We sell office gifts and want a battery-driven "perpetual motion" pendulum for the desk: an ornament that seems to swing for ever.
It is for adults, is not sold as a toy, and stands in dry, heated rooms.

1. One push by hand starts it. It then keeps swinging at least 30 degrees to each side until the cells are flat.
2. The swing looks calm: one full swing, to and fro, takes 0.7 s or longer.
3. Besides the steady swing, a second part turns right round, irregularly, so that people keep watching.
4. The drive is out of sight, and whatever carries the moving part catches the eye as little as possible.
5. It runs on ordinary AA cells (IEC LR6, up to 14.5 mm across and 50.5 mm long), for at least 10 days without a break on one set. The user changes them without tools.
6. Users will stop it by hand and forget it. Stopped, it draws less than 50 microamps.
7. The base is at most 120 mm across, and the whole is at most 300 mm high.
8. It weighs at most 400 g with its cells.
9. It comes apart and goes together by hand, and packs into a carton of 270 x 230 x 50 mm inside.
10. It neither tips nor creeps on a polished desk while it runs.
11. With the base held, a finger's push of 10 N sideways, at the top of whatever carries the moving part, breaks nothing.
12. We expect to sell 50,000 a year. The factory cost should stay under 6 euros, without cells and carton.

The designer's answer:

**What the brief comes down to**

The drive has only a fraction of a millijoule to give on each pass, so friction decides whether the swing lasts. The other hard cases are the finger's 10 N on a support that should hardly be seen, and a flat carton.

**Decisions**

1. **The rotor turns around the axle, not below it.** The irregular part is a rotor with a ball at each end, sweeping a circle of 151 mm. Hung wholly below the axle, it would need supports about 230 mm high. The finger would then load the upright of decision 5 to 10 × 223 / 58 = 38 MPa, and clear polystyrene can break at 35. So a tall wire loop hangs on two stub axles, with the rotor's shaft only 8 mm above them. The supports are then 142 mm high. The height adds up as 30 base + 4 gap + 118 below the axle + 118 above = 270 mm.

2. **A ball on top slows the swing.** The bob's centre is 103 mm below the axle; a simple pendulum of that length takes 0.64 s. A solid 19 mm ball on the loop's crown adds inertia and takes away restoring moment. With about 650,000 g mm² and 4,260 g mm, the period is 2π√(650,000 / (4,260 × 9,810)) = 0.78 s. A steel ballast of 20 x 9 mm, 22 g, keeps the bob the heavier end.

3. **The axles roll; they do not slide.** The pendulum weighs about 89 g, or 0.87 N. In close-fitting holes, a 2.4 mm axle at a friction of 0.3 would lose 0.3 × 0.87 × 1.2 mm × 1.05 rad = 0.33 mJ on each 60 degree pass. That is about all the coil gives with a 5 mm drive magnet, and still two thirds or more of what it gives with the 10 mm one of decision 4. Ball bearings would work, but they cost money and show. So each axle lies in a 16 mm keyhole and rolls. A 9 mm slot above lets the pendulum lift out for packing. Beads of 6 mm limit its drift to 3.75 mm each way.

4. **A coil that senses the bob by itself.** A motor linked to the pendulum would show. An ordinary Hall sensor draws milliamps even when the pendulum is stopped. A micropower one that looks 20 times a second lets the bob move 24 mm between looks, more than the magnet's width. So one bobbin carries two windings. The passing magnet induces a voltage in the sense winding, which turns on a transistor; the drive winding then pushes the magnet as it leaves. A still magnet induces nothing, so no current flows. The pulse is at most 6 V / 31 ohms = 0.19 A. The coil's core ends 7.9 mm below the magnet: 0.4 gap, 2 roof, 4 air and 1.5 bob floor. The magnet must be ordered as anisotropic ferrite Y30, because the sense voltage depends on its grade. It is 10 mm thick, because with 5 a gentle push may let the swing dip to about 27 degrees. At the core's end, the field of a disc of thickness h goes with (7.9 + h) / √((7.9 + h)² + 10²) − 7.9 / √(7.9² + 10²), which is 0.17 for 5 mm and 0.25 for 10. The steel ballast behind it can at most double both thicknesses, which makes 0.25 and 0.32. So the push grows by a quarter to a half, at hardly more current.

5. **Clear plates that plug in.** Fixed supports would make the base 172 mm high, and the carton has 50. Each upright is a polystyrene plate, 52 wide and 3.5 thick, with a foot, a gusset and a T-shaped peg that enters only with the foot inward. Polystyrene is cheap and clear. Its worst section is 7 mm up, across plate and gusset: 10 N × 135 mm / 58 mm³ = 23 MPa.

6. **Four cells, which also set the base.** Two cells would last about a week. Four in series give 6 V and an estimated two weeks. They lie in two bays beside the coil, whose corners reach a radius of 50 mm; hence a base of 108 mm. Their 92 g also steady it.

7. **Magnets make the rotor tumble.** A small ferrite magnet, in a cup on the stem above the bob, repels a neodymium magnet in each rotor ball. The arm sits 1 mm off centre, so the pink end sinks back toward the cup, which it clears by 3 mm. The gold end clears it by 5 mm. The shaft runs in two steel sleeves welded inside the loop.

**How each family is made at 50,000 a year**

- Shell, bottom plate, doors, cup and beads: injection-moulded ABS, with catches reached through windows and slits so that the tools need no slides.
- Uprights: moulded flat in a polished tool, with foot and gusset along the pull.
- Bob and rotor balls: ABS halves parted at the equator, metallised, then glued. Before that, a hot punch rolls a rim inside each rotor ball's cap over its magnet.
- Top ball: bakelite, because a solid ball in ABS would sink as it cools.
- Loop and rotor shaft: bent from mild steel wire; the rotor's arm is cut from it. Axles, top pin, stem and sleeves: cold headed. All are resistance welded, then painted, so plastics go on afterwards.
- Core and ballast: cold headed and zinc plated.
- Contacts: stamped from 0.4 mm steel strip and nickel plated; their springs are coiled from wire.
- Board: FR4, with parts placed by machine. These parts, the transistor among them, aren't in the model yet.
- Bobbin: glass-filled PBT, moulded round its core and pins, because it must stand soldering.
- Bought: magnets, cells, screws, winding wire, terminal pins and thermal links.

**Order of assembly**

1. Wind the bobbin, solder its ends to the pins and solder it into the board. Then bed the thermal link in silicone against the winding.
2. Solder the springs to their contact plates, push the plates into the bays and bend their tags over.
3. Screw the board to the bottom plate and solder the leads. Crimp them to the thermal link, which a soldering iron could open.
4. Put the shell on, drive two screws up through the bay floors, load the cells and shut the doors.
5. Weld axles, top pin and stem to the loop, and the arm to the shaft. Slip the sleeves on the shaft, which keeps them in line, and weld them into the loop.
6. Paint the wirework, spin the rotor free and oil the sleeves.
7. Put the rotor's magnets in their ball caps, check their poles and only then roll the rims over them. Fit beads, top ball, cup, magnets, bob and rotor balls, checking the magnets' poles.
8. Plug in the uprights, hang the pendulum and test it. The keyholes stay dry, because oil lets the axles slip.

**Check against the brief**

1. Swing of 30 degrees: not met after a gentle push, otherwise to be tested. With a 5 mm magnet the estimate is 35 to 56, depending on the axles' friction, and after a gentle push it may dip to about 27 before it builds up. The 10 mm magnet adds at least a quarter to the push, or about 0.08 mJ a pass. To lift a swing from 27 degrees to 30 takes 42 N mm × (0.891 − 0.866) = 1.05 mJ, which is 13 passes or 5 s. A dip that comes sooner still misses the 30, so gentle pushes on samples have to show when it comes and how deep it goes. To close the miss, the keyholes must come down 2 mm: with 5.9 mm between magnet and core instead of 7.9, the field there grows by about a third. Whether that is enough has to be worked out.
2. Period: met, 0.78 s against 0.7.
3. Irregular turning: the rotor is free through 360 degrees; its tumbling is to be tested.
4. Looks: met. The coil is in the base, and the supports are clear.
5. Cells: size met. A bay is 29.5 mm wide at its narrowest, for two cells of 14.5, and a cell of 50.5 leaves its spring 4.5. The doors open with a fingernail, at an estimated 4 to 7 N, to be tested. 10 days: to be tested, estimate two weeks.
6. Current when stopped: to be tested, estimate under 1 microamp.
7. Size: met, 108 across and 270 high, where 120 and 300 are allowed.
8. Mass: met by sum. Pendulum 89 + cells 92 + base mouldings 72 + uprights 53 + coil and small parts 20 = 326 g, of at most 400.
9. Carton: met. The pendulum is 236 x 93 x 38; beside it lies the base with the uprights on top, 108 wide and 42 high. Together they need 236 x 201 x 42 of the 270 x 230 x 50. Taking it apart by hand is to be tested; an upright should let go at about 10 N.
10. Steadiness: met by sum. At 56 degrees the swing pushes sideways with up to 0.21 N. That tips with 0.21 × 152 = 32 N mm against 3.2 N × 24.5 = 78 N mm, and needs a friction of only 0.07 to stay put. If the 10 mm magnet, with at most half as much push again, takes the swing to 84 degrees, these become about 0.37 N, 56 N mm and 0.12, which still holds: hard ABS on a polished desk usually has a friction of 0.2 or more.
11. Finger's push: the upright holds by sum, 23 MPa against 35. The sockets are to be tested.
12. Cost: not costed. Rolling seats, polystyrene, bent wire and mouldings that need no slides, except the bobbin, serve it. Suppliers' prices at 50,000 a year have to be added up against the 6 euros.

Two weak points stay open:

- The rotor's 2 mm arm bends for good at about 3 N sideways on a ball (235 MPa × 0.785 mm³ / 61 mm). Users stop the pendulum by hand, so the arm must be thicker; 3 mm wire would take about 10 N. The 2 mm shaft, which takes half the arm's moment on each side, would then bend at about 6 N, so it must grow to 2.5 mm, and its sleeves' bores with it.
- As the pendulum drifts along its axis, the magnet passes off the coil's centre, by up to 3.75 mm. The push this costs has to be worked out; if it is too much, the beads must sit closer to the uprights.

Two hazards could hurt someone. Each has its guard, which tests must prove before release:

- A shorted transistor would pass up to 0.19 A until the cells are flat. That is 1.2 W of heat in a closed base, so a thermal link lies against the winding, in the lead that joins the two bays. It opens for good at 77 °C, before the plastics in the base soften; a fuse small enough to blow would add several ohms to the coil's 31 and weaken the push. A run with the transistor shorted has to show that nothing softens.
- The neodymium magnets rule out small children as users, and glue alone could let them out of the balls. So a rim inside each ball cap is rolled 0.6 mm over the magnet's edge, all round, and holds it without glue. Should a ball's glued seam open, the cap comes off with the magnet still locked in it. Drop and pull tests have to show that none comes free.

design.py (build123d, millimetres) builds the pieces and their assembly, and ends with product, the parts list, where each made piece names the folder of its shop programs. Its other words: bodies: what moves as one, the first standing still; joins: how the copies of a body hold; joints: a tree, each at 0 in the pose drawn; holds_by: the pair that keeps a setting, or hand, or load; lifts_off: kept on by its weight, or free to be pulled out; springs: their two ends; cables: drawn only; order: each copy with the way it comes from, and how far; show: about six seconds of the product at work; yearly: how many are made in a year; spec: the ratings, loads, sizes and flows of such a product.

FILE: design.py
"""Battery-driven kinetic desk pendulum: a hidden coil kicks the bob, and magnets make the rotor tumble."""
from math import cos, radians, sin, sqrt, tan

from build123d import *

LOW, HANGING = (Align.CENTER, Align.CENTER, Align.MIN), (180, 0, 0)
draft_angle = 0.6
slope = tan(radians(draft_angle))
knurl_fit, glue_gap, magnet_gap, play = 0.03, 0.2, 0.4, 0.2  # fits across; play on each side

# Base
base_r, top_r, base_h, base_edge = 54, 51.5, 30, 1
wall, rib, root_r = 2, 1.3, 0.5
plate_z, plate_r = 0.5, 51.5  # the bottom plate is flush with the shell's rim
stand_d, stand_r = 4, 49  # three pads under the plate keep the rim and its gate's stub off the desk
ledges, ledge_l, ledge_t = 12, 2.3, 1.5  # ribs in the shell, on whose ends the plate's rim seats
screw_d, screw_l, pilot_d, screw_hole = 2.6, 10, 2, 3

# Uprights
upright_x, upright_t, upright_w, upright_h = 37, 3.5, 52, 142
foot_l, foot_w, foot_h, gusset_h = 8, 8, 2.5, 11
gusset_t, gusset_blend, foot_r = 2.5, 10, 1
peg_l, peg_w, peg_h, peg_play, socket_lead = upright_t + foot_l, 30, 14, 0.05, 0.6  # play on each side
hook, hook_w, hook_ramp, hook_lead, slit_w = 0.65, 3.4, 0.65, 2, 1.2  # the barb that keeps a peg in its socket
hook_x = upright_x - peg_l - peg_play + peg_h * slope
keyhole_d, keyhole_slot, window_r, window_w = 16, 9, 13.5, 5

# Pendulum; heights are from the main axis
axis_z = 152
wire, loop_r, loop_straight = 2.4, 25, 130
loop_y, loop_z = wire, 8  # the cross wires are welded on the loop's front
butt_z = 50  # the loop's ends meet where it is least bent, this far above the sleeves
crown_z, keel_z = loop_z + loop_straight / 2 + loop_r, loop_z - loop_straight / 2 - loop_r
wire_chamfer = 0.3
bead_d, bead_x = 6, 43.5
bead_grip, top_ball_grip = 4, 7
axle_x = loop_r - wire / 2
axle_l = bead_x - bead_d / 2 + bead_grip - axle_x
top_ball_d, top_ball_z = 19, 108.5
pin_z = crown_z - wire / 2
pin_l = top_ball_z - top_ball_d / 2 + top_ball_grip - pin_z
sleeve_d, sleeve_l, sleeve_edge = 4.2, 6, 0.2
sleeve_bore, sleeve_depth = 2.3, 4.5
cup_d, cup_h, cup_z, cup_mouth = 11, 6, -76.5, 9
magnet_d, magnet_h = 8, 3  # in the cup, and also in each rotor ball
bob_r, bob_z, bob_flat, bob_edge = 19, -103, 15, 1.5
drive_magnet_d, drive_magnet_h, bob_floor = 20, 10, 1.5
ballast_h, ballast_edge = 9, 0.5  # outweighs the top ball and gives a period of 0.8 s
wire_grip, tongue_w, tongue_h = 6, 0.95, 1.7  # inside the hollow balls
seam = 0.2
magnet_lip = 0.8  # reach and thickness of the rim that is rolled over each rotor magnet
stem_d, stem_z = 2.8, bob_z + bob_r - wire_grip
stem_y = loop_y - (wire + stem_d) / 2
stem_l = cup_z + cup_h - magnet_h - stem_z
groove_d, groove_w, groove_pitch, weld_land = 2.4, 0.5, 1, 2  # four rolled grooves for the fine ribs, clear of the weld
grooves = [keel_z - stem_z + weld_land + groove_pitch * i for i in range(4)]

# Rotor
rotor_wire, ball_r, ball_z = 2, 14.5, 60
rotor_bias = 1  # the pink end is longer, so that it always sinks back to the cup's magnet
rotor_tilt = 38
end_float = 0.7  # between the sleeves' floors; their welds open it to 1
shaft_l = 2 * (axle_x - sleeve_l + sleeve_depth) - end_float
vee_r, vee_angle = 2.5, 40
vee_flank = (rotor_wire - 2 * vee_r * (1 - cos(radians(vee_angle)))) / sin(radians(vee_angle))
shaft_leg = shaft_l / 2 - 2 * vee_r * sin(radians(vee_angle)) - vee_flank * cos(radians(vee_angle))
arm_l = 2 * (ball_z - ball_r + wire_grip)
ball_seat_z = sqrt((ball_r - wall) ** 2 - ((magnet_d + magnet_gap) / 2 + rib / 4) ** 2)

# Battery bays for IEC LR6 (AA) cells, 14.5 x 50.5 at most; heights are from the plate's underside
cell_d, cell_l, button_d, button_h, cell_pitch = 14.3, 50.3, 5.1, 1.2, 14.6
strip_t, contact_w, contact_h, pip_d, pip_h = 0.4, 11, 12, 2.3, 0.8
tag_w, tag_h, tag_hole, tag_hole_z, corner_r = 3, 6, 1.2, 4, 0.5
tag_neck, tag_angle, tag_r, tag_slit = 1, 70, 0.4, 1
tag_axis = Axis((0, tag_neck, strip_t + tag_r), (1, 0, 0))
tag_bend = radians(tag_angle) * (tag_r + strip_t / 2)
link_w = contact_w + cell_pitch
spring_d, spring_wire, spring_l, spring_free = 5, 0.5, 4.7, 7
bay_y, bay_w, bay_h, bay_wall, rail_t, rail_lap = 25, 29.8, 16.5, 1.5, 1.7, 1
door_t, tab_w, tab_l, tab_t = 1.5, 5, 2, 1.3
contact_x = (cell_l + pip_h + spring_l) / 2 + strip_t  # the contact plates' backs
slot_flare = (bay_h - door_t) * slope
bay_l = 2 * (contact_x + slot_flare)
cell_z = bay_h - cell_d / 2
latch_w, latch_t, latch_h, latch_foot, latch_top = 10, 1.5, 13, 7, 5
barb, barb_h, nail_d = 1, 3, 6
latch_x = bay_l / 2 + bay_wall + 0.5 + latch_foot / 2
catch_x, catch_z = latch_x + latch_foot / 2 + play, wall + 0.25
bays = [(0, bay_y), (0, -bay_y)]
lanes = [(0, cell_pitch / 2), (0, -cell_pitch / 2)]

# Drive; the coil stands on the middle of the board
core_d, core_l = 5, 24
bobbin_d, bobbin_h, barrel_d, flange_t, flange_taper = 16, 19.5, 7.4, 1.2, 0.2
pin_flange_l, pin_flange_t, standoff, lead_slot = 24, 2, 1.2, 1.2
terminal_d, terminal_l, terminal_x, terminal_pitch = 1, 5.5, 9.5, 4.6
drive_d, sense_d = 11.4, 15.6
thermal_d, thermal_l, thermal_z = 4, 11, 25  # the thermal link lies across the sense winding's side
bed_l, bed_h, bed_top, bed_t = 8, 5, 1.3, 0.3  # the link's silicone bed: its top is above the link's axis, bed_t is its thinnest
thermal_x = -(sense_d + thermal_d) / 2 - bed_t
winding_z = standoff + pin_flange_t
winding_h = bobbin_h - flange_t - winding_z
core_z, terminal_z = bobbin_h - core_l, winding_z - terminal_l
bobbin_gap = 0.4  # under the shell's roof
bobbin_z = base_h - wall - bobbin_gap - bobbin_h
board_l, board_w, board_t, terminal_hole = 52, 15, 1.2, 1.2
board_z = bobbin_z - plate_z - board_t
board_screw_d, board_screw_l, board_pilot_d, board_hole, pilot_floor = 2.2, 6, 1.7, 2.5, 1
board_holes = [(-22.5, 0), (22.5, 0)]
pad_x, pad_pitch = -17.3, 3.6
pads = {"plus": (pad_x, -pad_pitch / 2), "minus": (pad_x, pad_pitch / 2)}
terminals = {name: (x * terminal_x, y * terminal_pitch / 2)
             for name, x, y in (("drive start", -1, 1), ("drive end", -1, -1), ("sense start", 1, -1), ("sense end", 1, 1))}


def tapered(length, width, height):
    """A block on z = 0 that narrows upward by the draft."""
    with BuildPart() as block:
        Box(length, width, height, align=LOW)
        draft(block.faces().filter_by(Plane.XY, reverse=True), Plane.XY, draft_angle)
    return block.part


def screw_boss(height, screw, pilot):
    """Stands on z = 0, with a pilot hole for a tapping screw."""
    lean = height * slope
    with BuildPart() as boss:
        Cone(screw + lean, screw, height, align=LOW)
        Cone((pilot - lean) / 2, (pilot + lean) / 2, height, align=LOW, mode=Mode.SUBTRACT)
    return boss.part


def socket_form(grow):
    """Hangs from z = 0, grown on each side from the peg. It is T-shaped, so an upright enters only with its foot inward."""
    bar_t, bar_w = upright_t + play, peg_w + 2 * play  # only the stalk fits closely
    with BuildPart() as form:
        for length, width in ((peg_l, foot_w), (bar_t, bar_w)):
            with Locations((-length / 2, 0, 0)):
                add(tapered(length + 2 * grow, width + 2 * grow, peg_h), rotation=HANGING)
        fillet(form.edges().sort_by_distance((-bar_t - grow, 0, -peg_h / 2))[:2], foot_r)
    return form.part


def socket_slits():
    """Cut a springy tongue free in a socket's inner wall, from its lower edge on z = 0."""
    with BuildPart() as slits:
        with GridLocations(0, hook_w + slit_w, 1, 2):
            add(tapered(3 * rib, slit_w, peg_h - wall))
        Box(3 * rib, hook_w + slit_w, wall, align=LOW)
    return slits.part


def socket_hook():
    """The barb at the tongue's tip snaps into the peg's pocket; its ramp of 45 degrees lets go at a pull of about 10 N."""
    with BuildPart() as tip:
        with BuildSketch(Plane.XZ), Locations((0, wall)):
            Polygon((-hook, 0), (0, 0), (hook, hook_ramp), (-hook, hook_ramp + 2 * hook_lead), align=None)
        extrude(amount=hook_w / 2, both=True)
    return tip.part


def make_base_shell():
    """Drum, open below, with two sockets and two screw bosses. Ribs seat the bottom plate; the front one runs on and keys it."""
    roof = base_h - wall
    with BuildPart() as shell:
        with Locations((0, 0, plate_z)):
            Cone(base_r, top_r, base_h - plate_z, align=LOW)
        fillet(shell.edges().filter_by(GeomType.CIRCLE).sort_by(Axis.Z)[-1], base_edge)
        with BuildPart(mode=Mode.SUBTRACT) as room:
            with Locations((0, 0, plate_z)):
                Cone(base_r - wall, top_r - wall + (base_r - top_r) * wall / base_h, roof - plate_z, align=LOW)
            fillet(room.edges().filter_by(GeomType.CIRCLE).sort_by(Axis.Z)[-1], root_r)
            for count, start, end_z in ((ledges, 0, plate_z + wall), (1, -90, plate_z)):
                with Locations(Pos(Z=roof)), PolarLocations(plate_r, count, start):
                    add(tapered(2 * ledge_l, ledge_t, roof - end_z), rotation=HANGING, mode=Mode.SUBTRACT)
        with Locations(Pos(Z=base_h)), PolarLocations(upright_x, 2):
            add(socket_form(peg_play + rib))
            add(socket_form(peg_play), mode=Mode.SUBTRACT)
        with Locations(Pos(Z=base_h - peg_h)), PolarLocations(hook_x, 2):
            add(socket_slits(), mode=Mode.SUBTRACT)
            add(socket_hook())
        chamfer([e for w in shell.faces().sort_by(Axis.Z)[-1].inner_wires() for e in w.edges()], socket_lead)
        with Locations(Pos(Z=roof)), Locations(*bays):
            add(screw_boss(roof - plate_z - bay_h - bay_wall, screw_d, pilot_d), rotation=HANGING)
    return shell.part


def bay_housing():
    """The outside of one battery bay, standing on the bottom plate."""
    with BuildPart() as housing:
        with BuildSketch(Plane.XY.offset(wall)):
            RectangleRounded(bay_l + 2 * bay_wall, bay_w + 2 * bay_wall, 2 * bay_wall)
        extrude(amount=bay_h + bay_wall - wall, taper=draft_angle)
    return housing.part


def bay_room():
    """The inside of one bay: the door's opening and catches, and slots for the contact plates."""
    slots = [(-1, y, contact_w) for _, y in lanes] + [(1, 0, link_w)]
    slot_t = strip_t + 2 * slot_flare + play
    with BuildPart() as room:
        with BuildSketch(Plane.XY.offset(door_t)):
            Rectangle(bay_l - 2 * rail_t, bay_w)
            for end, y, width in slots:
                with Locations((end * (bay_l - slot_t) / 2, y)):
                    Rectangle(slot_t, width + 2 * (slot_flare + play))
                with Locations((end * (bay_l - rail_t) / 2, y)):
                    Rectangle(rail_t, width - 2 * rail_lap)
        extrude(amount=bay_h - door_t, taper=draft_angle)
        Box(bay_l, bay_w, door_t, align=LOW)
        with Locations(*lanes), Locations((-(bay_l + bay_wall) / 2, 0, 0)):  # windows for the door's tabs
            Box(bay_wall + 2 * play, tab_w + 2 * play, catch_z + tab_t + play, align=LOW)
        with Locations(*[(end * (contact_x - tag_slit / 2), y, bay_h) for end, y, _ in slots]):
            Box(tag_slit, tag_w + 2 * (corner_r + play), bay_wall, align=LOW)
        with BuildSketch(), Locations((catch_x, 0)):  # the latch's notch, with room for a fingernail
            Rectangle(catch_x, latch_w + 2 * play, align=(Align.MAX, Align.CENTER))
            Circle(nail_d / 2)
        extrude(amount=wall)
        Cylinder(screw_hole / 2, bay_h + bay_wall, align=LOW)
    return room.part


def make_bottom_plate():
    """Two bays for two cells each; between them the board's bosses and a socket that steadies the core's foot."""
    housing, room = bay_housing(), bay_room()
    with BuildPart() as plate:
        Cylinder(plate_r, wall, align=LOW)
        with PolarLocations(stand_r, 3):
            Cone(stand_d / 2 - plate_z, stand_d / 2, plate_z, align=(Align.CENTER, Align.CENTER, Align.MAX))
        with Locations((0, -plate_r, 0)):  # for the shell's key
            Box(ledge_t, 2 * (ledge_l + play), wall, align=LOW, mode=Mode.SUBTRACT)
        with Locations(*bays):
            add(housing)
            add(room, mode=Mode.SUBTRACT)
        with Locations((0, 0, wall)):
            Cone(core_d / 2 + play + rib + 0.1, core_d / 2 + play + rib, board_z - wall, align=LOW)
            Cylinder(core_d / 2 + play, board_z - wall, align=LOW, mode=Mode.SUBTRACT)
        with Locations((0, 0, pilot_floor)), Locations(*board_holes):
            Cylinder(board_screw_d, wall, align=LOW, mode=Mode.SUBTRACT)
            add(screw_boss(board_z - pilot_floor, board_screw_d, board_pilot_d))
    return plate.part


def make_battery_door():
    """Two tabs at one end; at the other a U-shaped spring whose barb snaps over the bottom plate."""
    with BuildPart() as door:
        with BuildSketch(Plane.XZ) as spring, Locations((latch_x, 0)):
            for inset, mode in ((0, Mode.ADD), (latch_t, Mode.SUBTRACT)):
                foot, top = latch_foot / 2 - inset, latch_top / 2 - inset
                Polygon((-foot, 0), (foot, 0), (foot, catch_z), (top, latch_h - inset), (-top, latch_h - inset), (-foot, catch_z), align=None, mode=mode)
                fillet(spring.vertices().filter_by_position(Axis.Y, latch_h - inset - 0.1, latch_h - inset + 0.1), top - 0.1)
        with BuildSketch(Plane.XZ), Locations((catch_x, catch_z)):
            Polygon((-1, 0), (barb, 0), (barb, 0.5), (-1, 0.5 + barb_h), align=None)
        extrude(amount=latch_w / 2, both=True)
        with BuildSketch(Plane.YZ):
            Trapezoid(latch_w, latch_h + 1, 89, align=(Align.CENTER, Align.MIN))
        extrude(amount=bay_l, mode=Mode.INTERSECT)
        with BuildSketch():
            RectangleRounded(bay_l - 2 * play, bay_w - 2 * play, corner_r)
            Rectangle(latch_x - latch_foot / 2 + latch_t / 2, latch_w, align=(Align.MIN, Align.CENTER))
        extrude(amount=door_t)
        reach, top = bay_wall + 2 * play + tab_l, catch_z + tab_t
        with Locations(*lanes), Locations((play - bay_l / 2, 0, 0)):
            with Locations((0, 0, door_t)):
                Box(door_t, tab_w, top - door_t, align=(Align.MIN, Align.CENTER, Align.MIN))
            with Locations((0, 0, catch_z)):
                Box(reach, tab_w, tab_t, align=(Align.MAX, Align.CENTER, Align.MIN))
    return door.part


def contact_blank(width, pips):
    """A contact plate as stamped; its edge on y = 0 stops on the bay's floor. A pip meets a cell's plus button, or centres a spring."""
    with BuildPart() as plate:
        with BuildSketch() as outline:
            Rectangle(width, contact_h, align=(Align.CENTER, Align.MAX))
            Rectangle(tag_w, tag_h, align=(Align.CENTER, Align.MIN))
            fillet(outline.vertices(), corner_r)
        extrude(amount=strip_t)
        for z, mode in ((strip_t, Mode.ADD), (0, Mode.SUBTRACT)):
            with Locations(*[(x, -cell_d / 2, z) for x in pips]):
                Cone(pip_d / 2 + pip_h, pip_d / 2, pip_h, align=LOW, mode=mode)
        with Locations((0, tag_hole_z)):
            Hole(tag_hole / 2)
    return plate.part


def bent_over(blank):
    """Once through its slit, the tag is bent over and locks the plate in."""
    tail = Pos(Y=-tag_bend) * blank.split(Plane.ZX.offset(tag_neck + tag_bend))
    with BuildPart() as plate:
        add(blank)
        split(bisect_by=Plane.ZX.offset(tag_neck), keep=Keep.BOTTOM)
        revolve(plate.faces().sort_by(Axis.Y)[-1], tag_axis, tag_angle)
        add(tail.rotate(tag_axis, tag_angle))
    return plate.part


def make_terminal_plate():
    return bent_over(contact_blank(contact_w, [0]))


def make_link_plate():
    return bent_over(contact_blank(link_w, [y for _, y in lanes]))


def ring(outer, inner, height):
    with BuildPart() as tube:
        Cylinder(outer / 2, height, align=LOW)
        Hole(inner / 2)
    return tube.part


def rod(d, length, edge=0.0):
    with BuildPart() as bar:
        Cylinder(d / 2, length, align=LOW)
        if edge:
            chamfer(bar.edges().filter_by(GeomType.CIRCLE), edge)
    return bar.part


def make_contact_spring():
    return ring(spring_d, spring_d - 2 * spring_wire, spring_l)


def make_cell():
    with BuildPart() as cell:
        add(rod(cell_d, cell_l - button_h, 0.4))
        Cylinder(button_d / 2, cell_l, align=LOW)
    return cell.part


def make_screw(d, length):
    """Pan-head tapping screw."""
    head_r, head_h = 0.95 * d, 0.83 * d
    with BuildPart() as screw:
        with BuildSketch(Plane.XZ):
            Polygon((0, -length), (0.1 * d, -length), (d / 2, 0.8 * d - length), (d / 2, 0), (head_r, 0), (head_r, 0.6 * head_h),
                    (2 * head_r / 3, head_h), (0, head_h), align=None)
        revolve(axis=Axis.Z)
    return screw.part


def make_bobbin():
    """Spool, moulded round the core and four pins. Each winding's ends go down a slot in the thick flange
    and are wrapped on the pins under it, where the hub keeps them off the board."""
    barrel, rim, lug, top = barrel_d / 2, bobbin_d / 2, pin_flange_l / 2 + 1, winding_z + winding_h
    with BuildPart() as bobbin:
        with BuildSketch(Plane.XZ):
            Polygon((0, 0), (barrel, 0), (barrel, standoff), (lug, standoff), (lug, winding_z - flange_taper), (barrel, winding_z),
                    (barrel, top), (rim, top + flange_taper), (rim, bobbin_h), (0, bobbin_h), align=None)
        revolve(axis=Axis.Z)
        add(Pos(Z=core_z) * make_core(), mode=Mode.SUBTRACT)
        with BuildSketch():
            Rectangle(3 * lug, 3 * lug)
            Ellipse(pin_flange_l / 2, rim, mode=Mode.SUBTRACT)
            with PolarLocations(barrel, 2):
                Polygon((0, lead_slot / 2), (0, -lead_slot / 2), (lug, -0.7 * lead_slot), (lug, 0.7 * lead_slot), align=None)
            with Locations(*terminals.values()):
                Circle(terminal_d / 2)
        extrude(amount=winding_z, mode=Mode.SUBTRACT)
    return bobbin.part


def make_core():
    return rod(core_d, core_l, wire_chamfer)


def make_board():
    with BuildPart() as board:
        Box(board_l, board_w, board_t, align=LOW)
        Hole(core_d / 2 + play)
        with Locations(*board_holes):
            Hole(board_hole / 2)
        with Locations(*terminals.values()):
            Hole(terminal_hole / 2)
    return board.part


def make_thermal_link():
    """Lies along y, with the bed of silicone that joins it to the winding's round side."""
    with BuildPart() as link:
        with Locations((0, 0, bed_top)):
            Box(thermal_d / 2 + bed_t + 1, bed_l, bed_h, align=(Align.MIN, Align.CENTER, Align.MAX))
        with Locations((-thermal_x, 0, 0)):
            Cylinder(sense_d / 2, 4 * bed_h, mode=Mode.SUBTRACT)
        add(Pos(Y=thermal_l / 2) * Rot(X=90) * rod(thermal_d, thermal_l, 0.3))
    return link.part


def upright_gusset():
    """Rounded at its root, and running out into the plate on a radius."""
    with BuildPart() as gusset:
        with BuildSketch(Plane.XZ) as section:
            Trapezoid(gusset_t, peg_l, 90 - draft_angle, align=(Align.CENTER, Align.MIN))
            Rectangle(foot_w, upright_t, align=(Align.CENTER, Align.MIN))
            fillet(section.vertices().sort_by_distance((0, upright_t, 0))[:2], foot_r)
        extrude(amount=-2 * gusset_h)
        with BuildSketch(Plane.YZ) as side:
            Polygon((foot_h, 0), (2 * gusset_h, 0), (2 * gusset_h, upright_t), (gusset_h, upright_t), (foot_h, peg_l - 0.4), (foot_h / 2, peg_l - 0.4), align=None)
            fillet(side.vertices().sort_by_distance((gusset_h, upright_t, 0))[0], gusset_blend)
        extrude(amount=foot_w, both=True, mode=Mode.INTERSECT)
    return gusset.part


def make_upright():
    """Lies flat, y upward from the base. The axle drops through the slot and rolls in the keyhole.
    The plate runs on into the base as a wide tab; with the hollow stalk under the foot it makes a tapered peg."""
    keyhole_y, lean = axis_z - base_h - wire / 2 + keyhole_d / 2, peg_h * slope
    with BuildPart() as upright:
        with BuildSketch() as outline:
            Rectangle(upright_w, upright_h - upright_w / 2, align=(Align.CENTER, Align.MIN))
            Trapezoid(peg_w, peg_h, 90 - draft_angle, rotation=180, align=(Align.CENTER, Align.MIN))
            fillet(outline.vertices().sort_by_distance((0, 0, 0))[:2], foot_r)
            with Locations((0, upright_h - upright_w / 2)):
                Circle(upright_w / 2)
            with BuildSketch(mode=Mode.SUBTRACT), Locations((0, keyhole_y)):
                Circle(window_r + window_w)
                Rectangle(upright_w, upright_w, align=(Align.CENTER, Align.MIN), mode=Mode.SUBTRACT)
                Circle(window_r, mode=Mode.SUBTRACT)
                Circle(keyhole_d / 2)
                Rectangle(keyhole_slot, upright_w, align=(Align.CENTER, Align.MIN))
        extrude(amount=upright_t)
        with BuildSketch(), Locations((0, foot_h)):
            Trapezoid(foot_w + 2 * foot_h * slope, foot_h + peg_h, 90 - draft_angle, rotation=180, align=(Align.CENTER, Align.MIN))
        extrude(amount=peg_l)
        draft(upright.faces().filter_by(Plane.XY, reverse=True), Plane.XY, draft_angle)
        root = upright.edges().filter_by_position(Axis.Z, upright_t - 0.1, upright_t + 0.1)
        fillet(root.sort_by_distance((0, 0, upright_t))[:3], foot_r)
        add(upright_gusset())
        with Locations((0, (wall - peg_h) / 2, peg_l)):
            add(tapered(foot_w - 2 * wall, peg_h - wall, foot_l), rotation=HANGING, mode=Mode.SUBTRACT)
        with BuildSketch(Plane.YZ):
            Polygon((-peg_h, lean), (-peg_h, 0), (0, 0), align=None)
            Polygon((-peg_h, peg_l), (-peg_h, peg_l - lean), (0, peg_l), align=None)
        extrude(amount=peg_w, both=True, mode=Mode.SUBTRACT)
    return upright.part

def make_loop():
    """One wire, its ends butt-welded."""
    with BuildPart() as loop:
        with BuildSketch(Plane.XZ) as oval:
            SlotCenterToCenter(loop_straight, 2 * loop_r, rotation=90)
        with BuildSketch(Plane.XY.offset(loop_straight / 2)) as section, Locations((-loop_r, 0)):
            Circle(wire / 2)
        sweep(section.sketch, path=oval.sketch.wire())
    return loop.part


def make_stub_axle():
    return rod(wire, axle_l, wire_chamfer)


def make_top_pin():
    return rod(wire, pin_l, wire_chamfer)


def make_stem():
    """Plain at the weld and below it, ribbed above; its ends are knurled for the cup and the bob."""
    with BuildPart() as stem:
        add(rod(stem_d, stem_l, wire_chamfer))
        with Locations(*[(0, 0, z - groove_w / 2) for z in grooves]):
            add(ring(2 * stem_d, groove_d, groove_w), mode=Mode.SUBTRACT)
    return stem.part


def make_sleeve():
    """A steel cup, welded by its closed end inside the loop. The rotor shaft is captive in its bore, and runs on a drop of oil."""
    with BuildPart() as sleeve:
        add(rod(sleeve_d, sleeve_l, sleeve_edge))
        with Locations((0, 0, sleeve_l)):
            Hole(sleeve_bore / 2, sleeve_depth)
    return sleeve.part


def solid_ball(d, hole_d, grip):
    with BuildPart() as ball:
        Sphere(d / 2)
        with Locations((0, 0, -d / 2)):
            Cylinder(hole_d / 2, grip, align=LOW, mode=Mode.SUBTRACT)
    return ball.part


def make_bead():
    return solid_ball(bead_d, wire - knurl_fit, bead_grip)


def make_top_ball():
    return solid_ball(top_ball_d, wire + glue_gap, top_ball_grip)


def make_magnet_cup():
    with BuildPart() as cup:
        Cone(cup_d / 2 - cup_h * slope, cup_d / 2, cup_h, align=LOW)
        fillet(cup.edges().filter_by(GeomType.CIRCLE).sort_by(Axis.Z)[0], 0.5)
        with Locations((0, 0, cup_h)):
            CounterBoreHole((stem_d - knurl_fit) / 2, (magnet_d + magnet_gap) / 2, magnet_h)
            Hole(cup_mouth / 2, magnet_h / 2)
    return cup.part

def socket_half(r, wire_d):
    """The half of a hollow ball that is glued on its wire; a tongue locates the other half."""
    hole = (wire_d + glue_gap) / 2
    with BuildPart() as half:
        with BuildSketch(Plane.XZ) as section:
            Circle(r)
            Circle(r - wall, mode=Mode.SUBTRACT)
            Rectangle(r, r, align=Align.MIN, mode=Mode.INTERSECT)
            with Locations((r - wall, -tongue_h)):
                Rectangle(tongue_w, tongue_h, align=Align.MIN)
            Polygon((0, r - wire_grip - rib), (hole + rib, r - wire_grip - rib), (hole + rib + 0.1, r - wall), (0, r - wall / 2), align=None)
            fillet(section.vertices().sort_by_distance((hole + rib, r - wall, 0))[0], root_r)
            with Locations((0, r - wire_grip)):
                Rectangle(hole, wire_grip, align=Align.MIN, mode=Mode.SUBTRACT)
            fillet(section.vertices().sort_by_distance((hole, r - wire_grip, 0))[0], wire_chamfer)
        revolve(axis=Axis.Z)
    return half.part


def magnet_half(r, top, seat_d, seat_z, seat_h, lip=0.0):
    """The half of a hollow ball that holds a magnet in a ring under its crown. A lip is the ring's rim, rolled over the magnet."""
    seat = (seat_d + magnet_gap) / 2
    with BuildPart() as half:
        with BuildSketch(Plane.XZ) as section:
            Circle(r)
            with Locations((0, seam)):
                Rectangle(r, top - seam, align=Align.MIN, mode=Mode.INTERSECT)
            if top < r:
                fillet(section.vertices().group_by(Axis.Y)[-1].sort_by(Axis.X)[-1], bob_edge)
            with BuildSketch(mode=Mode.SUBTRACT):
                Circle(r - wall)
                Rectangle(r, seat_z, align=Align.MIN, mode=Mode.INTERSECT)
                Rectangle(r - wall + tongue_w + glue_gap / 2, tongue_h, align=Align.MIN)
                Polygon((seat, seat_z), (seat + seat_h * slope, seat_z - seat_h), (seat + rib - 0.2, seat_z - seat_h), (seat + rib, seat_z), align=None, mode=Mode.SUBTRACT)
                if lip:
                    with Locations((seat + rib - 0.2, seat_z - seat_h)):
                        Rectangle(rib - 0.2 + lip, lip, align=Align.MAX, mode=Mode.SUBTRACT)
        revolve(axis=Axis.Z)
    return half.part


def make_bob_top():
    return socket_half(bob_r, stem_d)


def make_bob_bottom():
    return magnet_half(bob_r, bob_flat, drive_magnet_d, bob_flat - bob_floor, drive_magnet_h + 2)


def make_ballast():
    return rod(drive_magnet_d, ballast_h, ballast_edge)


def make_ball_base():
    return socket_half(ball_r, rotor_wire)


def make_ball_cap():
    return magnet_half(ball_r, ball_r, magnet_d, ball_seat_z, magnet_h, magnet_lip)


def make_rotor_shaft():
    """The V wraps the arm, so that the arm crosses the axis."""
    with BuildPart() as shaft:
        with BuildLine() as path:
            edge = Line((-shaft_l / 2, 0), (shaft_leg - shaft_l / 2, 0))
            for angle, feed in ((-vee_angle, vee_flank), (2 * vee_angle, vee_flank), (-vee_angle, shaft_leg)):
                bend = JernArc(edge @ 1, edge % 1, vee_r, angle)
                edge = PolarLine(bend @ 1, feed, direction=bend % 1)
        with BuildSketch(Plane.YZ.offset(-shaft_l / 2)):
            Circle(rotor_wire / 2)
        sweep(path=path.wire())
        chamfer(shaft.faces().filter_by(GeomType.PLANE).edges(), wire_chamfer)
    return shaft.part


def make_rotor_arm():
    return rod(rotor_wire, arm_l, wire_chamfer)


if __name__ == "__main__":
    upright, door, terminal, link = make_upright(), make_battery_door(), make_terminal_plate(), make_link_plate()
    spring, cell, magnet, bobbin_pin = make_contact_spring(), make_cell(), rod(magnet_d, magnet_h, 0.2), rod(terminal_d, terminal_l)
    screw, board_screw = make_screw(screw_d, screw_l), make_screw(board_screw_d, board_screw_l)
    axle, bead, sleeve = make_stub_axle(), make_bead(), make_sleeve()
    ball_base, ball_cap = make_ball_base(), make_ball_cap()
    sides, flip = [Rot(Z=0), Rot(Z=180)], Rot(X=180)
    along_x = Plane.YZ.location
    in_bays = [Pos(x, y, plate_z) for x, y in bays]
    minus_ends = [bay * side * Pos(strip_t - contact_x, cell_pitch / 2, cell_z) * along_x for bay in in_bays for side in sides]
    board, coil = Pos(Z=plate_z + board_z), Pos(Z=bobbin_z)
    swing = Pos(Z=axis_z)
    stem = swing * Pos(Y=stem_y)
    bob = stem * Pos(Z=bob_z)
    rotor = swing * Pos(0, loop_y, loop_z) * Rot(X=rotor_tilt)
    bearings = [swing * Pos(0, loop_y, loop_z) * side * Pos(X=-axle_x) * along_x for side in sides]
    arm = rotor * Pos(Z=-rotor_bias)
    gold, pink = arm * Pos(Z=ball_z), arm * flip * Pos(Z=ball_z)
    assembly = Compound(children=[
        Pos() * make_base_shell(),  # Base shell-1
        Pos(Z=plate_z) * make_bottom_plate(),  # Bottom plate-1
        *[bay * door for bay in in_bays],  # Battery door
        *[bay * Pos(Z=bay_h) * flip * screw for bay in in_bays],  # Base screw
        *[bay * Pos(-contact_x, y, bay_h) * along_x * terminal for bay in in_bays for _, y in lanes],  # Terminal plate
        *[bay * Rot(Z=180) * Pos(-contact_x, 0, bay_h) * along_x * link for bay in in_bays],  # Link plate
        *[end * spring for end in minus_ends],  # Contact spring
        *[end * Pos(Z=spring_l) * cell for end in minus_ends],  # Cell
        coil * make_bobbin(),  # Bobbin-1
        *[coil * Pos(x, y, terminal_z) * bobbin_pin for x, y in terminals.values()],  # Bobbin pin
        coil * Pos(Z=core_z) * make_core(),  # Core-1
        coil * Pos(Z=winding_z) * ring(drive_d, barrel_d, winding_h),  # Drive winding-1
        coil * Pos(Z=winding_z) * ring(sense_d, drive_d, winding_h),  # Sense winding-1
        Pos(thermal_x, 0, thermal_z) * make_thermal_link(),  # Thermal link-1
        board * make_board(),  # Board-1
        *[board * Pos(x, y, board_t) * board_screw for x, y in board_holes],  # Board screw
        *[side * Pos(-upright_x, 0, base_h) * along_x * upright for side in sides],  # Upright
        swing * Pos(0, loop_y, loop_z) * make_loop(),  # Loop-1
        *[swing * side * Pos(X=axle_x) * along_x * axle for side in sides],  # Stub axle
        *[swing * side * Pos(X=bead_x) * along_x * bead for side in sides],  # Bead
        *[bearing * sleeve for bearing in bearings],  # Sleeve
        swing * Pos(Z=pin_z) * make_top_pin(),  # Top pin-1
        swing * Pos(Z=top_ball_z) * make_top_ball(),  # Top ball-1
        stem * Pos(Z=stem_z) * make_stem(),  # Stem-1
        stem * Pos(Z=cup_z) * make_magnet_cup(),  # Magnet cup-1
        stem * Pos(Z=cup_z + cup_h - magnet_h) * magnet,  # Cup magnet-1
        bob * make_bob_top(),  # Bob top-1
        bob * flip * make_bob_bottom(),  # Bob bottom-1
        bob * Pos(Z=bob_floor - bob_flat) * rod(drive_magnet_d, drive_magnet_h, 0.2),  # Drive magnet-1
        bob * Pos(Z=bob_floor - bob_flat + drive_magnet_h) * make_ballast(),  # Ballast-1
        rotor * make_rotor_shaft(),  # Rotor shaft-1
        arm * Pos(Z=-arm_l / 2) * make_rotor_arm(),  # Rotor arm-1
        gold * flip * ball_base,  # Gold ball base-1
        gold * ball_cap,  # Gold ball cap-1
        pink * flip * ball_base,  # Pink ball base-1
        pink * ball_cap,  # Pink ball cap-1
        *[ball * Pos(Z=ball_seat_z - magnet_h) * magnet for ball in (gold, pink)],  # Rotor magnet
    ])


def made(folder, material, finish, **more):
    return {"folder": folder, "material": material, "finish": finish, **more}


def ferrite(d, h, grams, grade="ferrite"):
    return {"bought": f"{grade} disc magnet {d} x {h}, magnetised along", "material": "ferrite", "finish": "#4a4548 plastic", "grams": grams}


def copies(name, count=2):
    return [f"{name}-{i + 1}" for i in range(count)]


def put(names, way=None, travel=30, **more):
    return {"put": [names] if isinstance(names, str) else names, **({"from": way, "travel": travel} if way else {}), **more}


def lead(d, finish, *points):
    return {"d": d, "finish": finish, "through": [["base", list(at), way] for at, way in points]}


def coil_end(name, d):
    """A winding's end leaves its layer of diameter d, runs along the slot, and is wrapped on its pin and dip-soldered."""
    (x, y), flange_z = terminals[name], bobbin_z + standoff
    side, lane = x / terminal_x, y / terminal_pitch * lead_slot / 2
    return lead(0.2, "copper", ((side * d / 2, lane, flange_z + pin_flange_t), down), ((x - side, lane, flange_z), [side, 0, -1]),
                ((x, y, flange_z - standoff / 2), [0, y, 0]))


up, down, left, right, front, back = [0, 0, 1], [0, 0, -1], [-1, 0, 0], [1, 0, 0], [0, -1, 0], [0, 1, 0]
eye = Vertex(0, tag_hole_z - tag_bend, strip_t / 2).rotate(tag_axis, tag_angle).center()
tags = [(eye.Z - contact_x, y + lane, plate_z + bay_h + eye.Y) for _, y in bays for _, lane in lanes]  # minus, plus, minus, plus
over_z = plate_z + bay_h + tag_h - 1  # the leads' way over the bays, under the yellow ones
spring_seats = [(side * (strip_t - contact_x), y + side * cell_pitch / 2, side) for _, y in bays for side in (1, -1)]
sprung = ["Terminal plate-1", "Link plate-1", "Terminal plate-3", "Link plate-2"]
contacts = copies("Terminal plate", 4) + copies("Link plate")
balls = [("Gold", "Rotor magnet-1", 1), ("Pink", "Rotor magnet-2", -1)]
arm_way = {end: [0, -end * sin(radians(rotor_tilt)), end * cos(radians(rotor_tilt))] for end in (1, -1)}
black, steel, headed = "#1c1c20 plastic", "mild steel S235", "cold-heading steel C10C"

product = {
    "name": "Kinetic desk pendulum",
    "yearly": 50000,
    "pieces": {
        "Base shell": made("base_shell", "ABS", "#2c2e35 plastic"),
        "Bottom plate": made("bottom_plate", "ABS", "#2c2e35 plastic"),
        "Battery door": made("battery_door", "ABS", "#2c2e35 plastic"),
        "Terminal plate": made("terminal_plate", "steel DC01", "nickel", set=True),
        "Link plate": made("link_plate", "steel DC01", "nickel", set=True),
        "Contact spring": made("contact_spring", "spring steel", "nickel"),
        "Bobbin": made("bobbin", "PBT-GF30", "white plastic"),
        "Core": made("core", headed, "zinc steel"),
        "Board": made("board", "FR4", "green plastic"),
        "Upright": made("upright", "PS", "clear"),
        "Loop": made("loop", steel, "black paint"),
        "Stub axle": made("stub_axle", headed, "black paint"),
        "Top pin": made("top_pin", headed, "black paint"),
        "Sleeve": made("sleeve", headed, "black paint"),
        "Stem": made("stem", headed, "black paint"),
        "Bead": made("bead", "ABS", black),
        "Top ball": made("top_ball", "bakelite", black),
        "Magnet cup": made("magnet_cup", "ABS", black),
        "Bob top": made("bob_top", "ABS", "chrome"),
        "Bob bottom": made("bob_bottom", "ABS", "chrome"),
        "Ballast": made("ballast", headed, "zinc steel"),
        "Rotor shaft": made("rotor_shaft", steel, "black paint"),
        "Rotor arm": made("rotor_arm", steel, "black paint"),
        "Gold ball base": made("ball_base", "ABS", "gold"),
        "Gold ball cap": made("ball_cap", "ABS", "gold", set=True),
        "Pink ball base": made("ball_base", "ABS", "#c85cb0 chrome"),
        "Pink ball cap": made("ball_cap", "ABS", "#c85cb0 chrome", set=True),
        "Base screw": {"bought": f"TAPPING {screw_d}x{screw_l}"},
        "Board screw": {"bought": f"TAPPING {board_screw_d}x{board_screw_l}"},
        "Bobbin pin": {"bought": f"tinned brass terminal pin {terminal_d} x {terminal_l}", "material": "brass", "finish": "nickel", "grams": 0.04},
        "Cell": {"bought": "CELL AA"},
        "Drive winding": {"bought": "enamelled copper wire 0.15, 32 m, 31 ohm winding", "material": "copper", "finish": "copper", "grams": 5},
        "Sense winding": {"bought": "enamelled copper wire 0.05, 285 m, 2500 ohm winding, taped over", "material": "copper", "finish": "copper", "grams": 5},
        "Thermal link": {"bought": f"thermal link {thermal_d} x {thermal_l}, opens once at 77 C, axial leads", "material": "brass", "finish": "nickel", "grams": 0.6},
        "Drive magnet": ferrite(drive_magnet_d, drive_magnet_h, 15.4, "anisotropic ferrite Y30"),  # north down; the windings make the core's top north, so it is pushed as it leaves
        "Cup magnet": ferrite(magnet_d, magnet_h, 0.75),  # north up
        "Rotor magnet": {"bought": f"neodymium N42 disc magnet {magnet_d} x {magnet_h}, magnetised along", "material": "neodymium",
                         "finish": "nickel", "grams": 1.1},  # north outward, so that the cup repels it
    },
    "bodies": {
        "base": ["Base shell-1"],
        "pendulum": ["Loop-1", *copies("Stub axle"), *copies("Bead"), *copies("Sleeve"), "Top pin-1", "Top ball-1", "Stem-1",
                     "Magnet cup-1", "Cup magnet-1", "Bob top-1", "Bob bottom-1", "Drive magnet-1", "Ballast-1"],
        "rotor": ["Rotor shaft-1", "Rotor arm-1", "Gold ball base-1", "Gold ball cap-1", "Pink ball base-1", "Pink ball cap-1", *copies("Rotor magnet")],
    },
    "joins": [
        *[[name, "Base shell-1", "snap"] for name in copies("Upright")],  # they come out for packing
        *[[name, "Bottom plate-1", "snap"] for name in copies("Battery door")],  # they come off for a change of cells
        *[[name, "Bottom plate-1", "stake"] for name in contacts],  # the tags are bent over
        *[[name, plate, "solder"] for name, plate in zip(copies("Contact spring", 4), sprung)],
        ["Core-1", "Bobbin-1", "overmould"],
        *[[name, other, how] for name in copies("Bobbin pin", 4) for other, how in (("Bobbin-1", "overmould"), ("Board-1", "solder"))],
        ["Drive winding-1", "Bobbin-1", "linked"], ["Sense winding-1", "Drive winding-1", "linked"],  # wound on
        ["Thermal link-1", "Sense winding-1", "glue"],  # bedded in silicone, which carries the heat
        # resistance welds: the cross wires sink in 0.6, to a nugget of 2 or more, and the sleeves 0.15; all are drawn just touching
        *[[name, "Loop-1", "weld"] for name in (*copies("Stub axle"), *copies("Sleeve"), "Top pin-1", "Stem-1")],
        ["Rotor arm-1", "Rotor shaft-1", "weld"],
        *[[name, axle, "press"] for name, axle in zip(copies("Bead"), copies("Stub axle"))],
        ["Top ball-1", "Top pin-1", "glue"], ["Magnet cup-1", "Stem-1", "press"], ["Cup magnet-1", "Magnet cup-1", "glue"],
        ["Bob top-1", "Stem-1", "glue"], ["Bob bottom-1", "Bob top-1", "glue"],
        ["Drive magnet-1", "Bob bottom-1", "glue"], ["Ballast-1", "Drive magnet-1", "glue"],
        *[[f"{colour} ball base-1", "Rotor arm-1", "glue"] for colour, _, _ in balls],
        *[[f"{colour} ball cap-1", magnet, "stake"] for colour, magnet, _ in balls],  # the rim is rolled over the magnet
        *[[f"{colour} ball base-1", f"{colour} ball cap-1", "glue"] for colour, _, _ in balls],
    ],
    "joints": [
        # the axles roll in the keyholes, and so wander a few millimetres to and fro
        {"name": "swing", "type": "hinge", "on": "base", "moves": "pendulum", "at": [0, 0, axis_z], "axis": right, "lifts_off": True},
        {"name": "tumble", "type": "hinge", "on": "pendulum", "moves": "rotor", "at": [0, loop_y, axis_z + loop_z], "axis": right,
         "holds_by": "load"},  # nothing holds it: the magnets throw it, and at rest the pink ball sinks beside the cup
    ],
    "springs": [{"copy": name, "from": ["base", [x, y, plate_z + cell_z]], "to": ["base", [x + side * spring_l, y, plate_z + cell_z]]}
                for name, (x, y, side) in zip(copies("Contact spring", 4), spring_seats)],
    "cables": [
        *[lead(1, finish, (tag, up), ((pad_x, side * board_w / 2, over_z), [0, -side, 0]), ((*pads[name], bobbin_z), down))
          for name, finish, tag, side in (("minus", "black plastic", tags[0], 1), ("plus", "red plastic", tags[3], -1))],
        # these two join the bays in series, through the thermal link
        lead(1, "yellow plastic", (tags[1], up), ((thermal_x, thermal_l / 2, thermal_z), front)),
        lead(1, "yellow plastic", ((thermal_x, -thermal_l / 2, thermal_z), front), (tags[2], down)),
        # both are wound the same way: the drive winding from minus to the emitter, the sense winding on from there to the base
        *[coil_end(name, d) for name, d in zip(terminals, (barrel_d + 0.4, drive_d - 0.4, drive_d + 0.4, sense_d - 0.4))],
    ],
    "order": [
        put("Bottom plate-1"),
        *[{"group": f"contact {i}", "steps": [put(plate), put(name, [side, 0, 0], 10)]}
          for i, (plate, name, (_, _, side)) in enumerate(zip(sprung, copies("Contact spring", 4), spring_seats))],
        *[put(f"@contact {i}", down) for i in range(4)],
        put(["Terminal plate-2", "Terminal plate-4"], down),
        {"group": "drive", "steps": [
            put("Bobbin-1"), put(["Core-1", *copies("Bobbin pin", 4)], down),  # these five stand in the bobbin's mould
            put("Drive winding-1", in_place="wound"), put("Sense winding-1", in_place="wound"), put("Board-1", down),
            put("Thermal link-1", left)]},
        put("@drive", up), put(copies("Board screw"), up),  # the leads are soldered next, before the shell goes on
        put("Base shell-1", up, 40), put(copies("Base screw"), down), *[put(name, down) for name in copies("Cell", 4)],
        *[put(name, [1, 0, -0.28], 10, turn={"at": [-bay_l / 2 - bay_wall - play, y, plate_z + wall], "axis": back, "angle": 16})
          for name, (_, y) in zip(copies("Battery door"), bays)],
        put(copies("Upright"), up),
        *[{"group": colour, "steps": [put(magnet), put(f"{colour} ball cap-1", arm_way[end]), put(f"{colour} ball base-1", arm_way[-end])]}
          for colour, magnet, end in balls],
        {"group": "bob", "steps": [put("Bob bottom-1"), put("Drive magnet-1", up), put("Ballast-1", up), put("Bob top-1", up)]},
        {"group": "frame", "steps": [put("Loop-1"), put([*copies("Stub axle"), "Top pin-1", "Stem-1"], front)]},
        {"group": "pendulum", "steps": [
            put("Rotor shaft-1"), put("Rotor arm-1", arm_way[1], arm_l), put("Sleeve-1", left), put("Sleeve-2", right),
            put("@frame", back, 90),  # the shaft keeps both sleeves in line while split electrodes weld them
            # the wirework is sprayed next, the shaft shielding the sleeves' bores; then the rotor is spun free and oiled
            put("Bead-1", right), put("Bead-2", left), put("Top ball-1", up), put("Magnet cup-1", up), put("Cup magnet-1", up), put("@bob", down),
            *[put(f"@{colour}", arm_way[end]) for colour, _, end in balls]]},
        put("@pendulum", up, 150),
    ],
    "show": [{"move": {"swing": swing_to, "tumble": tumble_to}, "seconds": 0.4} for swing_to, tumble_to in (
        (-45, 30), (47, -75), (-49, 10), (51, 110), (-53, 290), (55, 390), (-55, 580), (55, 630),
        (-55, 640), (55, 470), (-55, 400), (55, 200), (-55, 150), (55, 0), (0, 0))],
    "spec": {"size": [2 * base_r, 2 * base_r, 270], "volts": 6,
             "loads": [{"on": name, "newtons": 10, "way": way, "at": at} for name, way, at in (  # a finger's push
                 ("Upright-1", right, [-upright_x, 0, axis_z - keyhole_d]), ("Bob top-1", right, [-bob_r, stem_y, axis_z + bob_z]),
                 ("Top ball-1", down, [0, 0, axis_z + top_ball_z + top_ball_d / 2]))]},
}
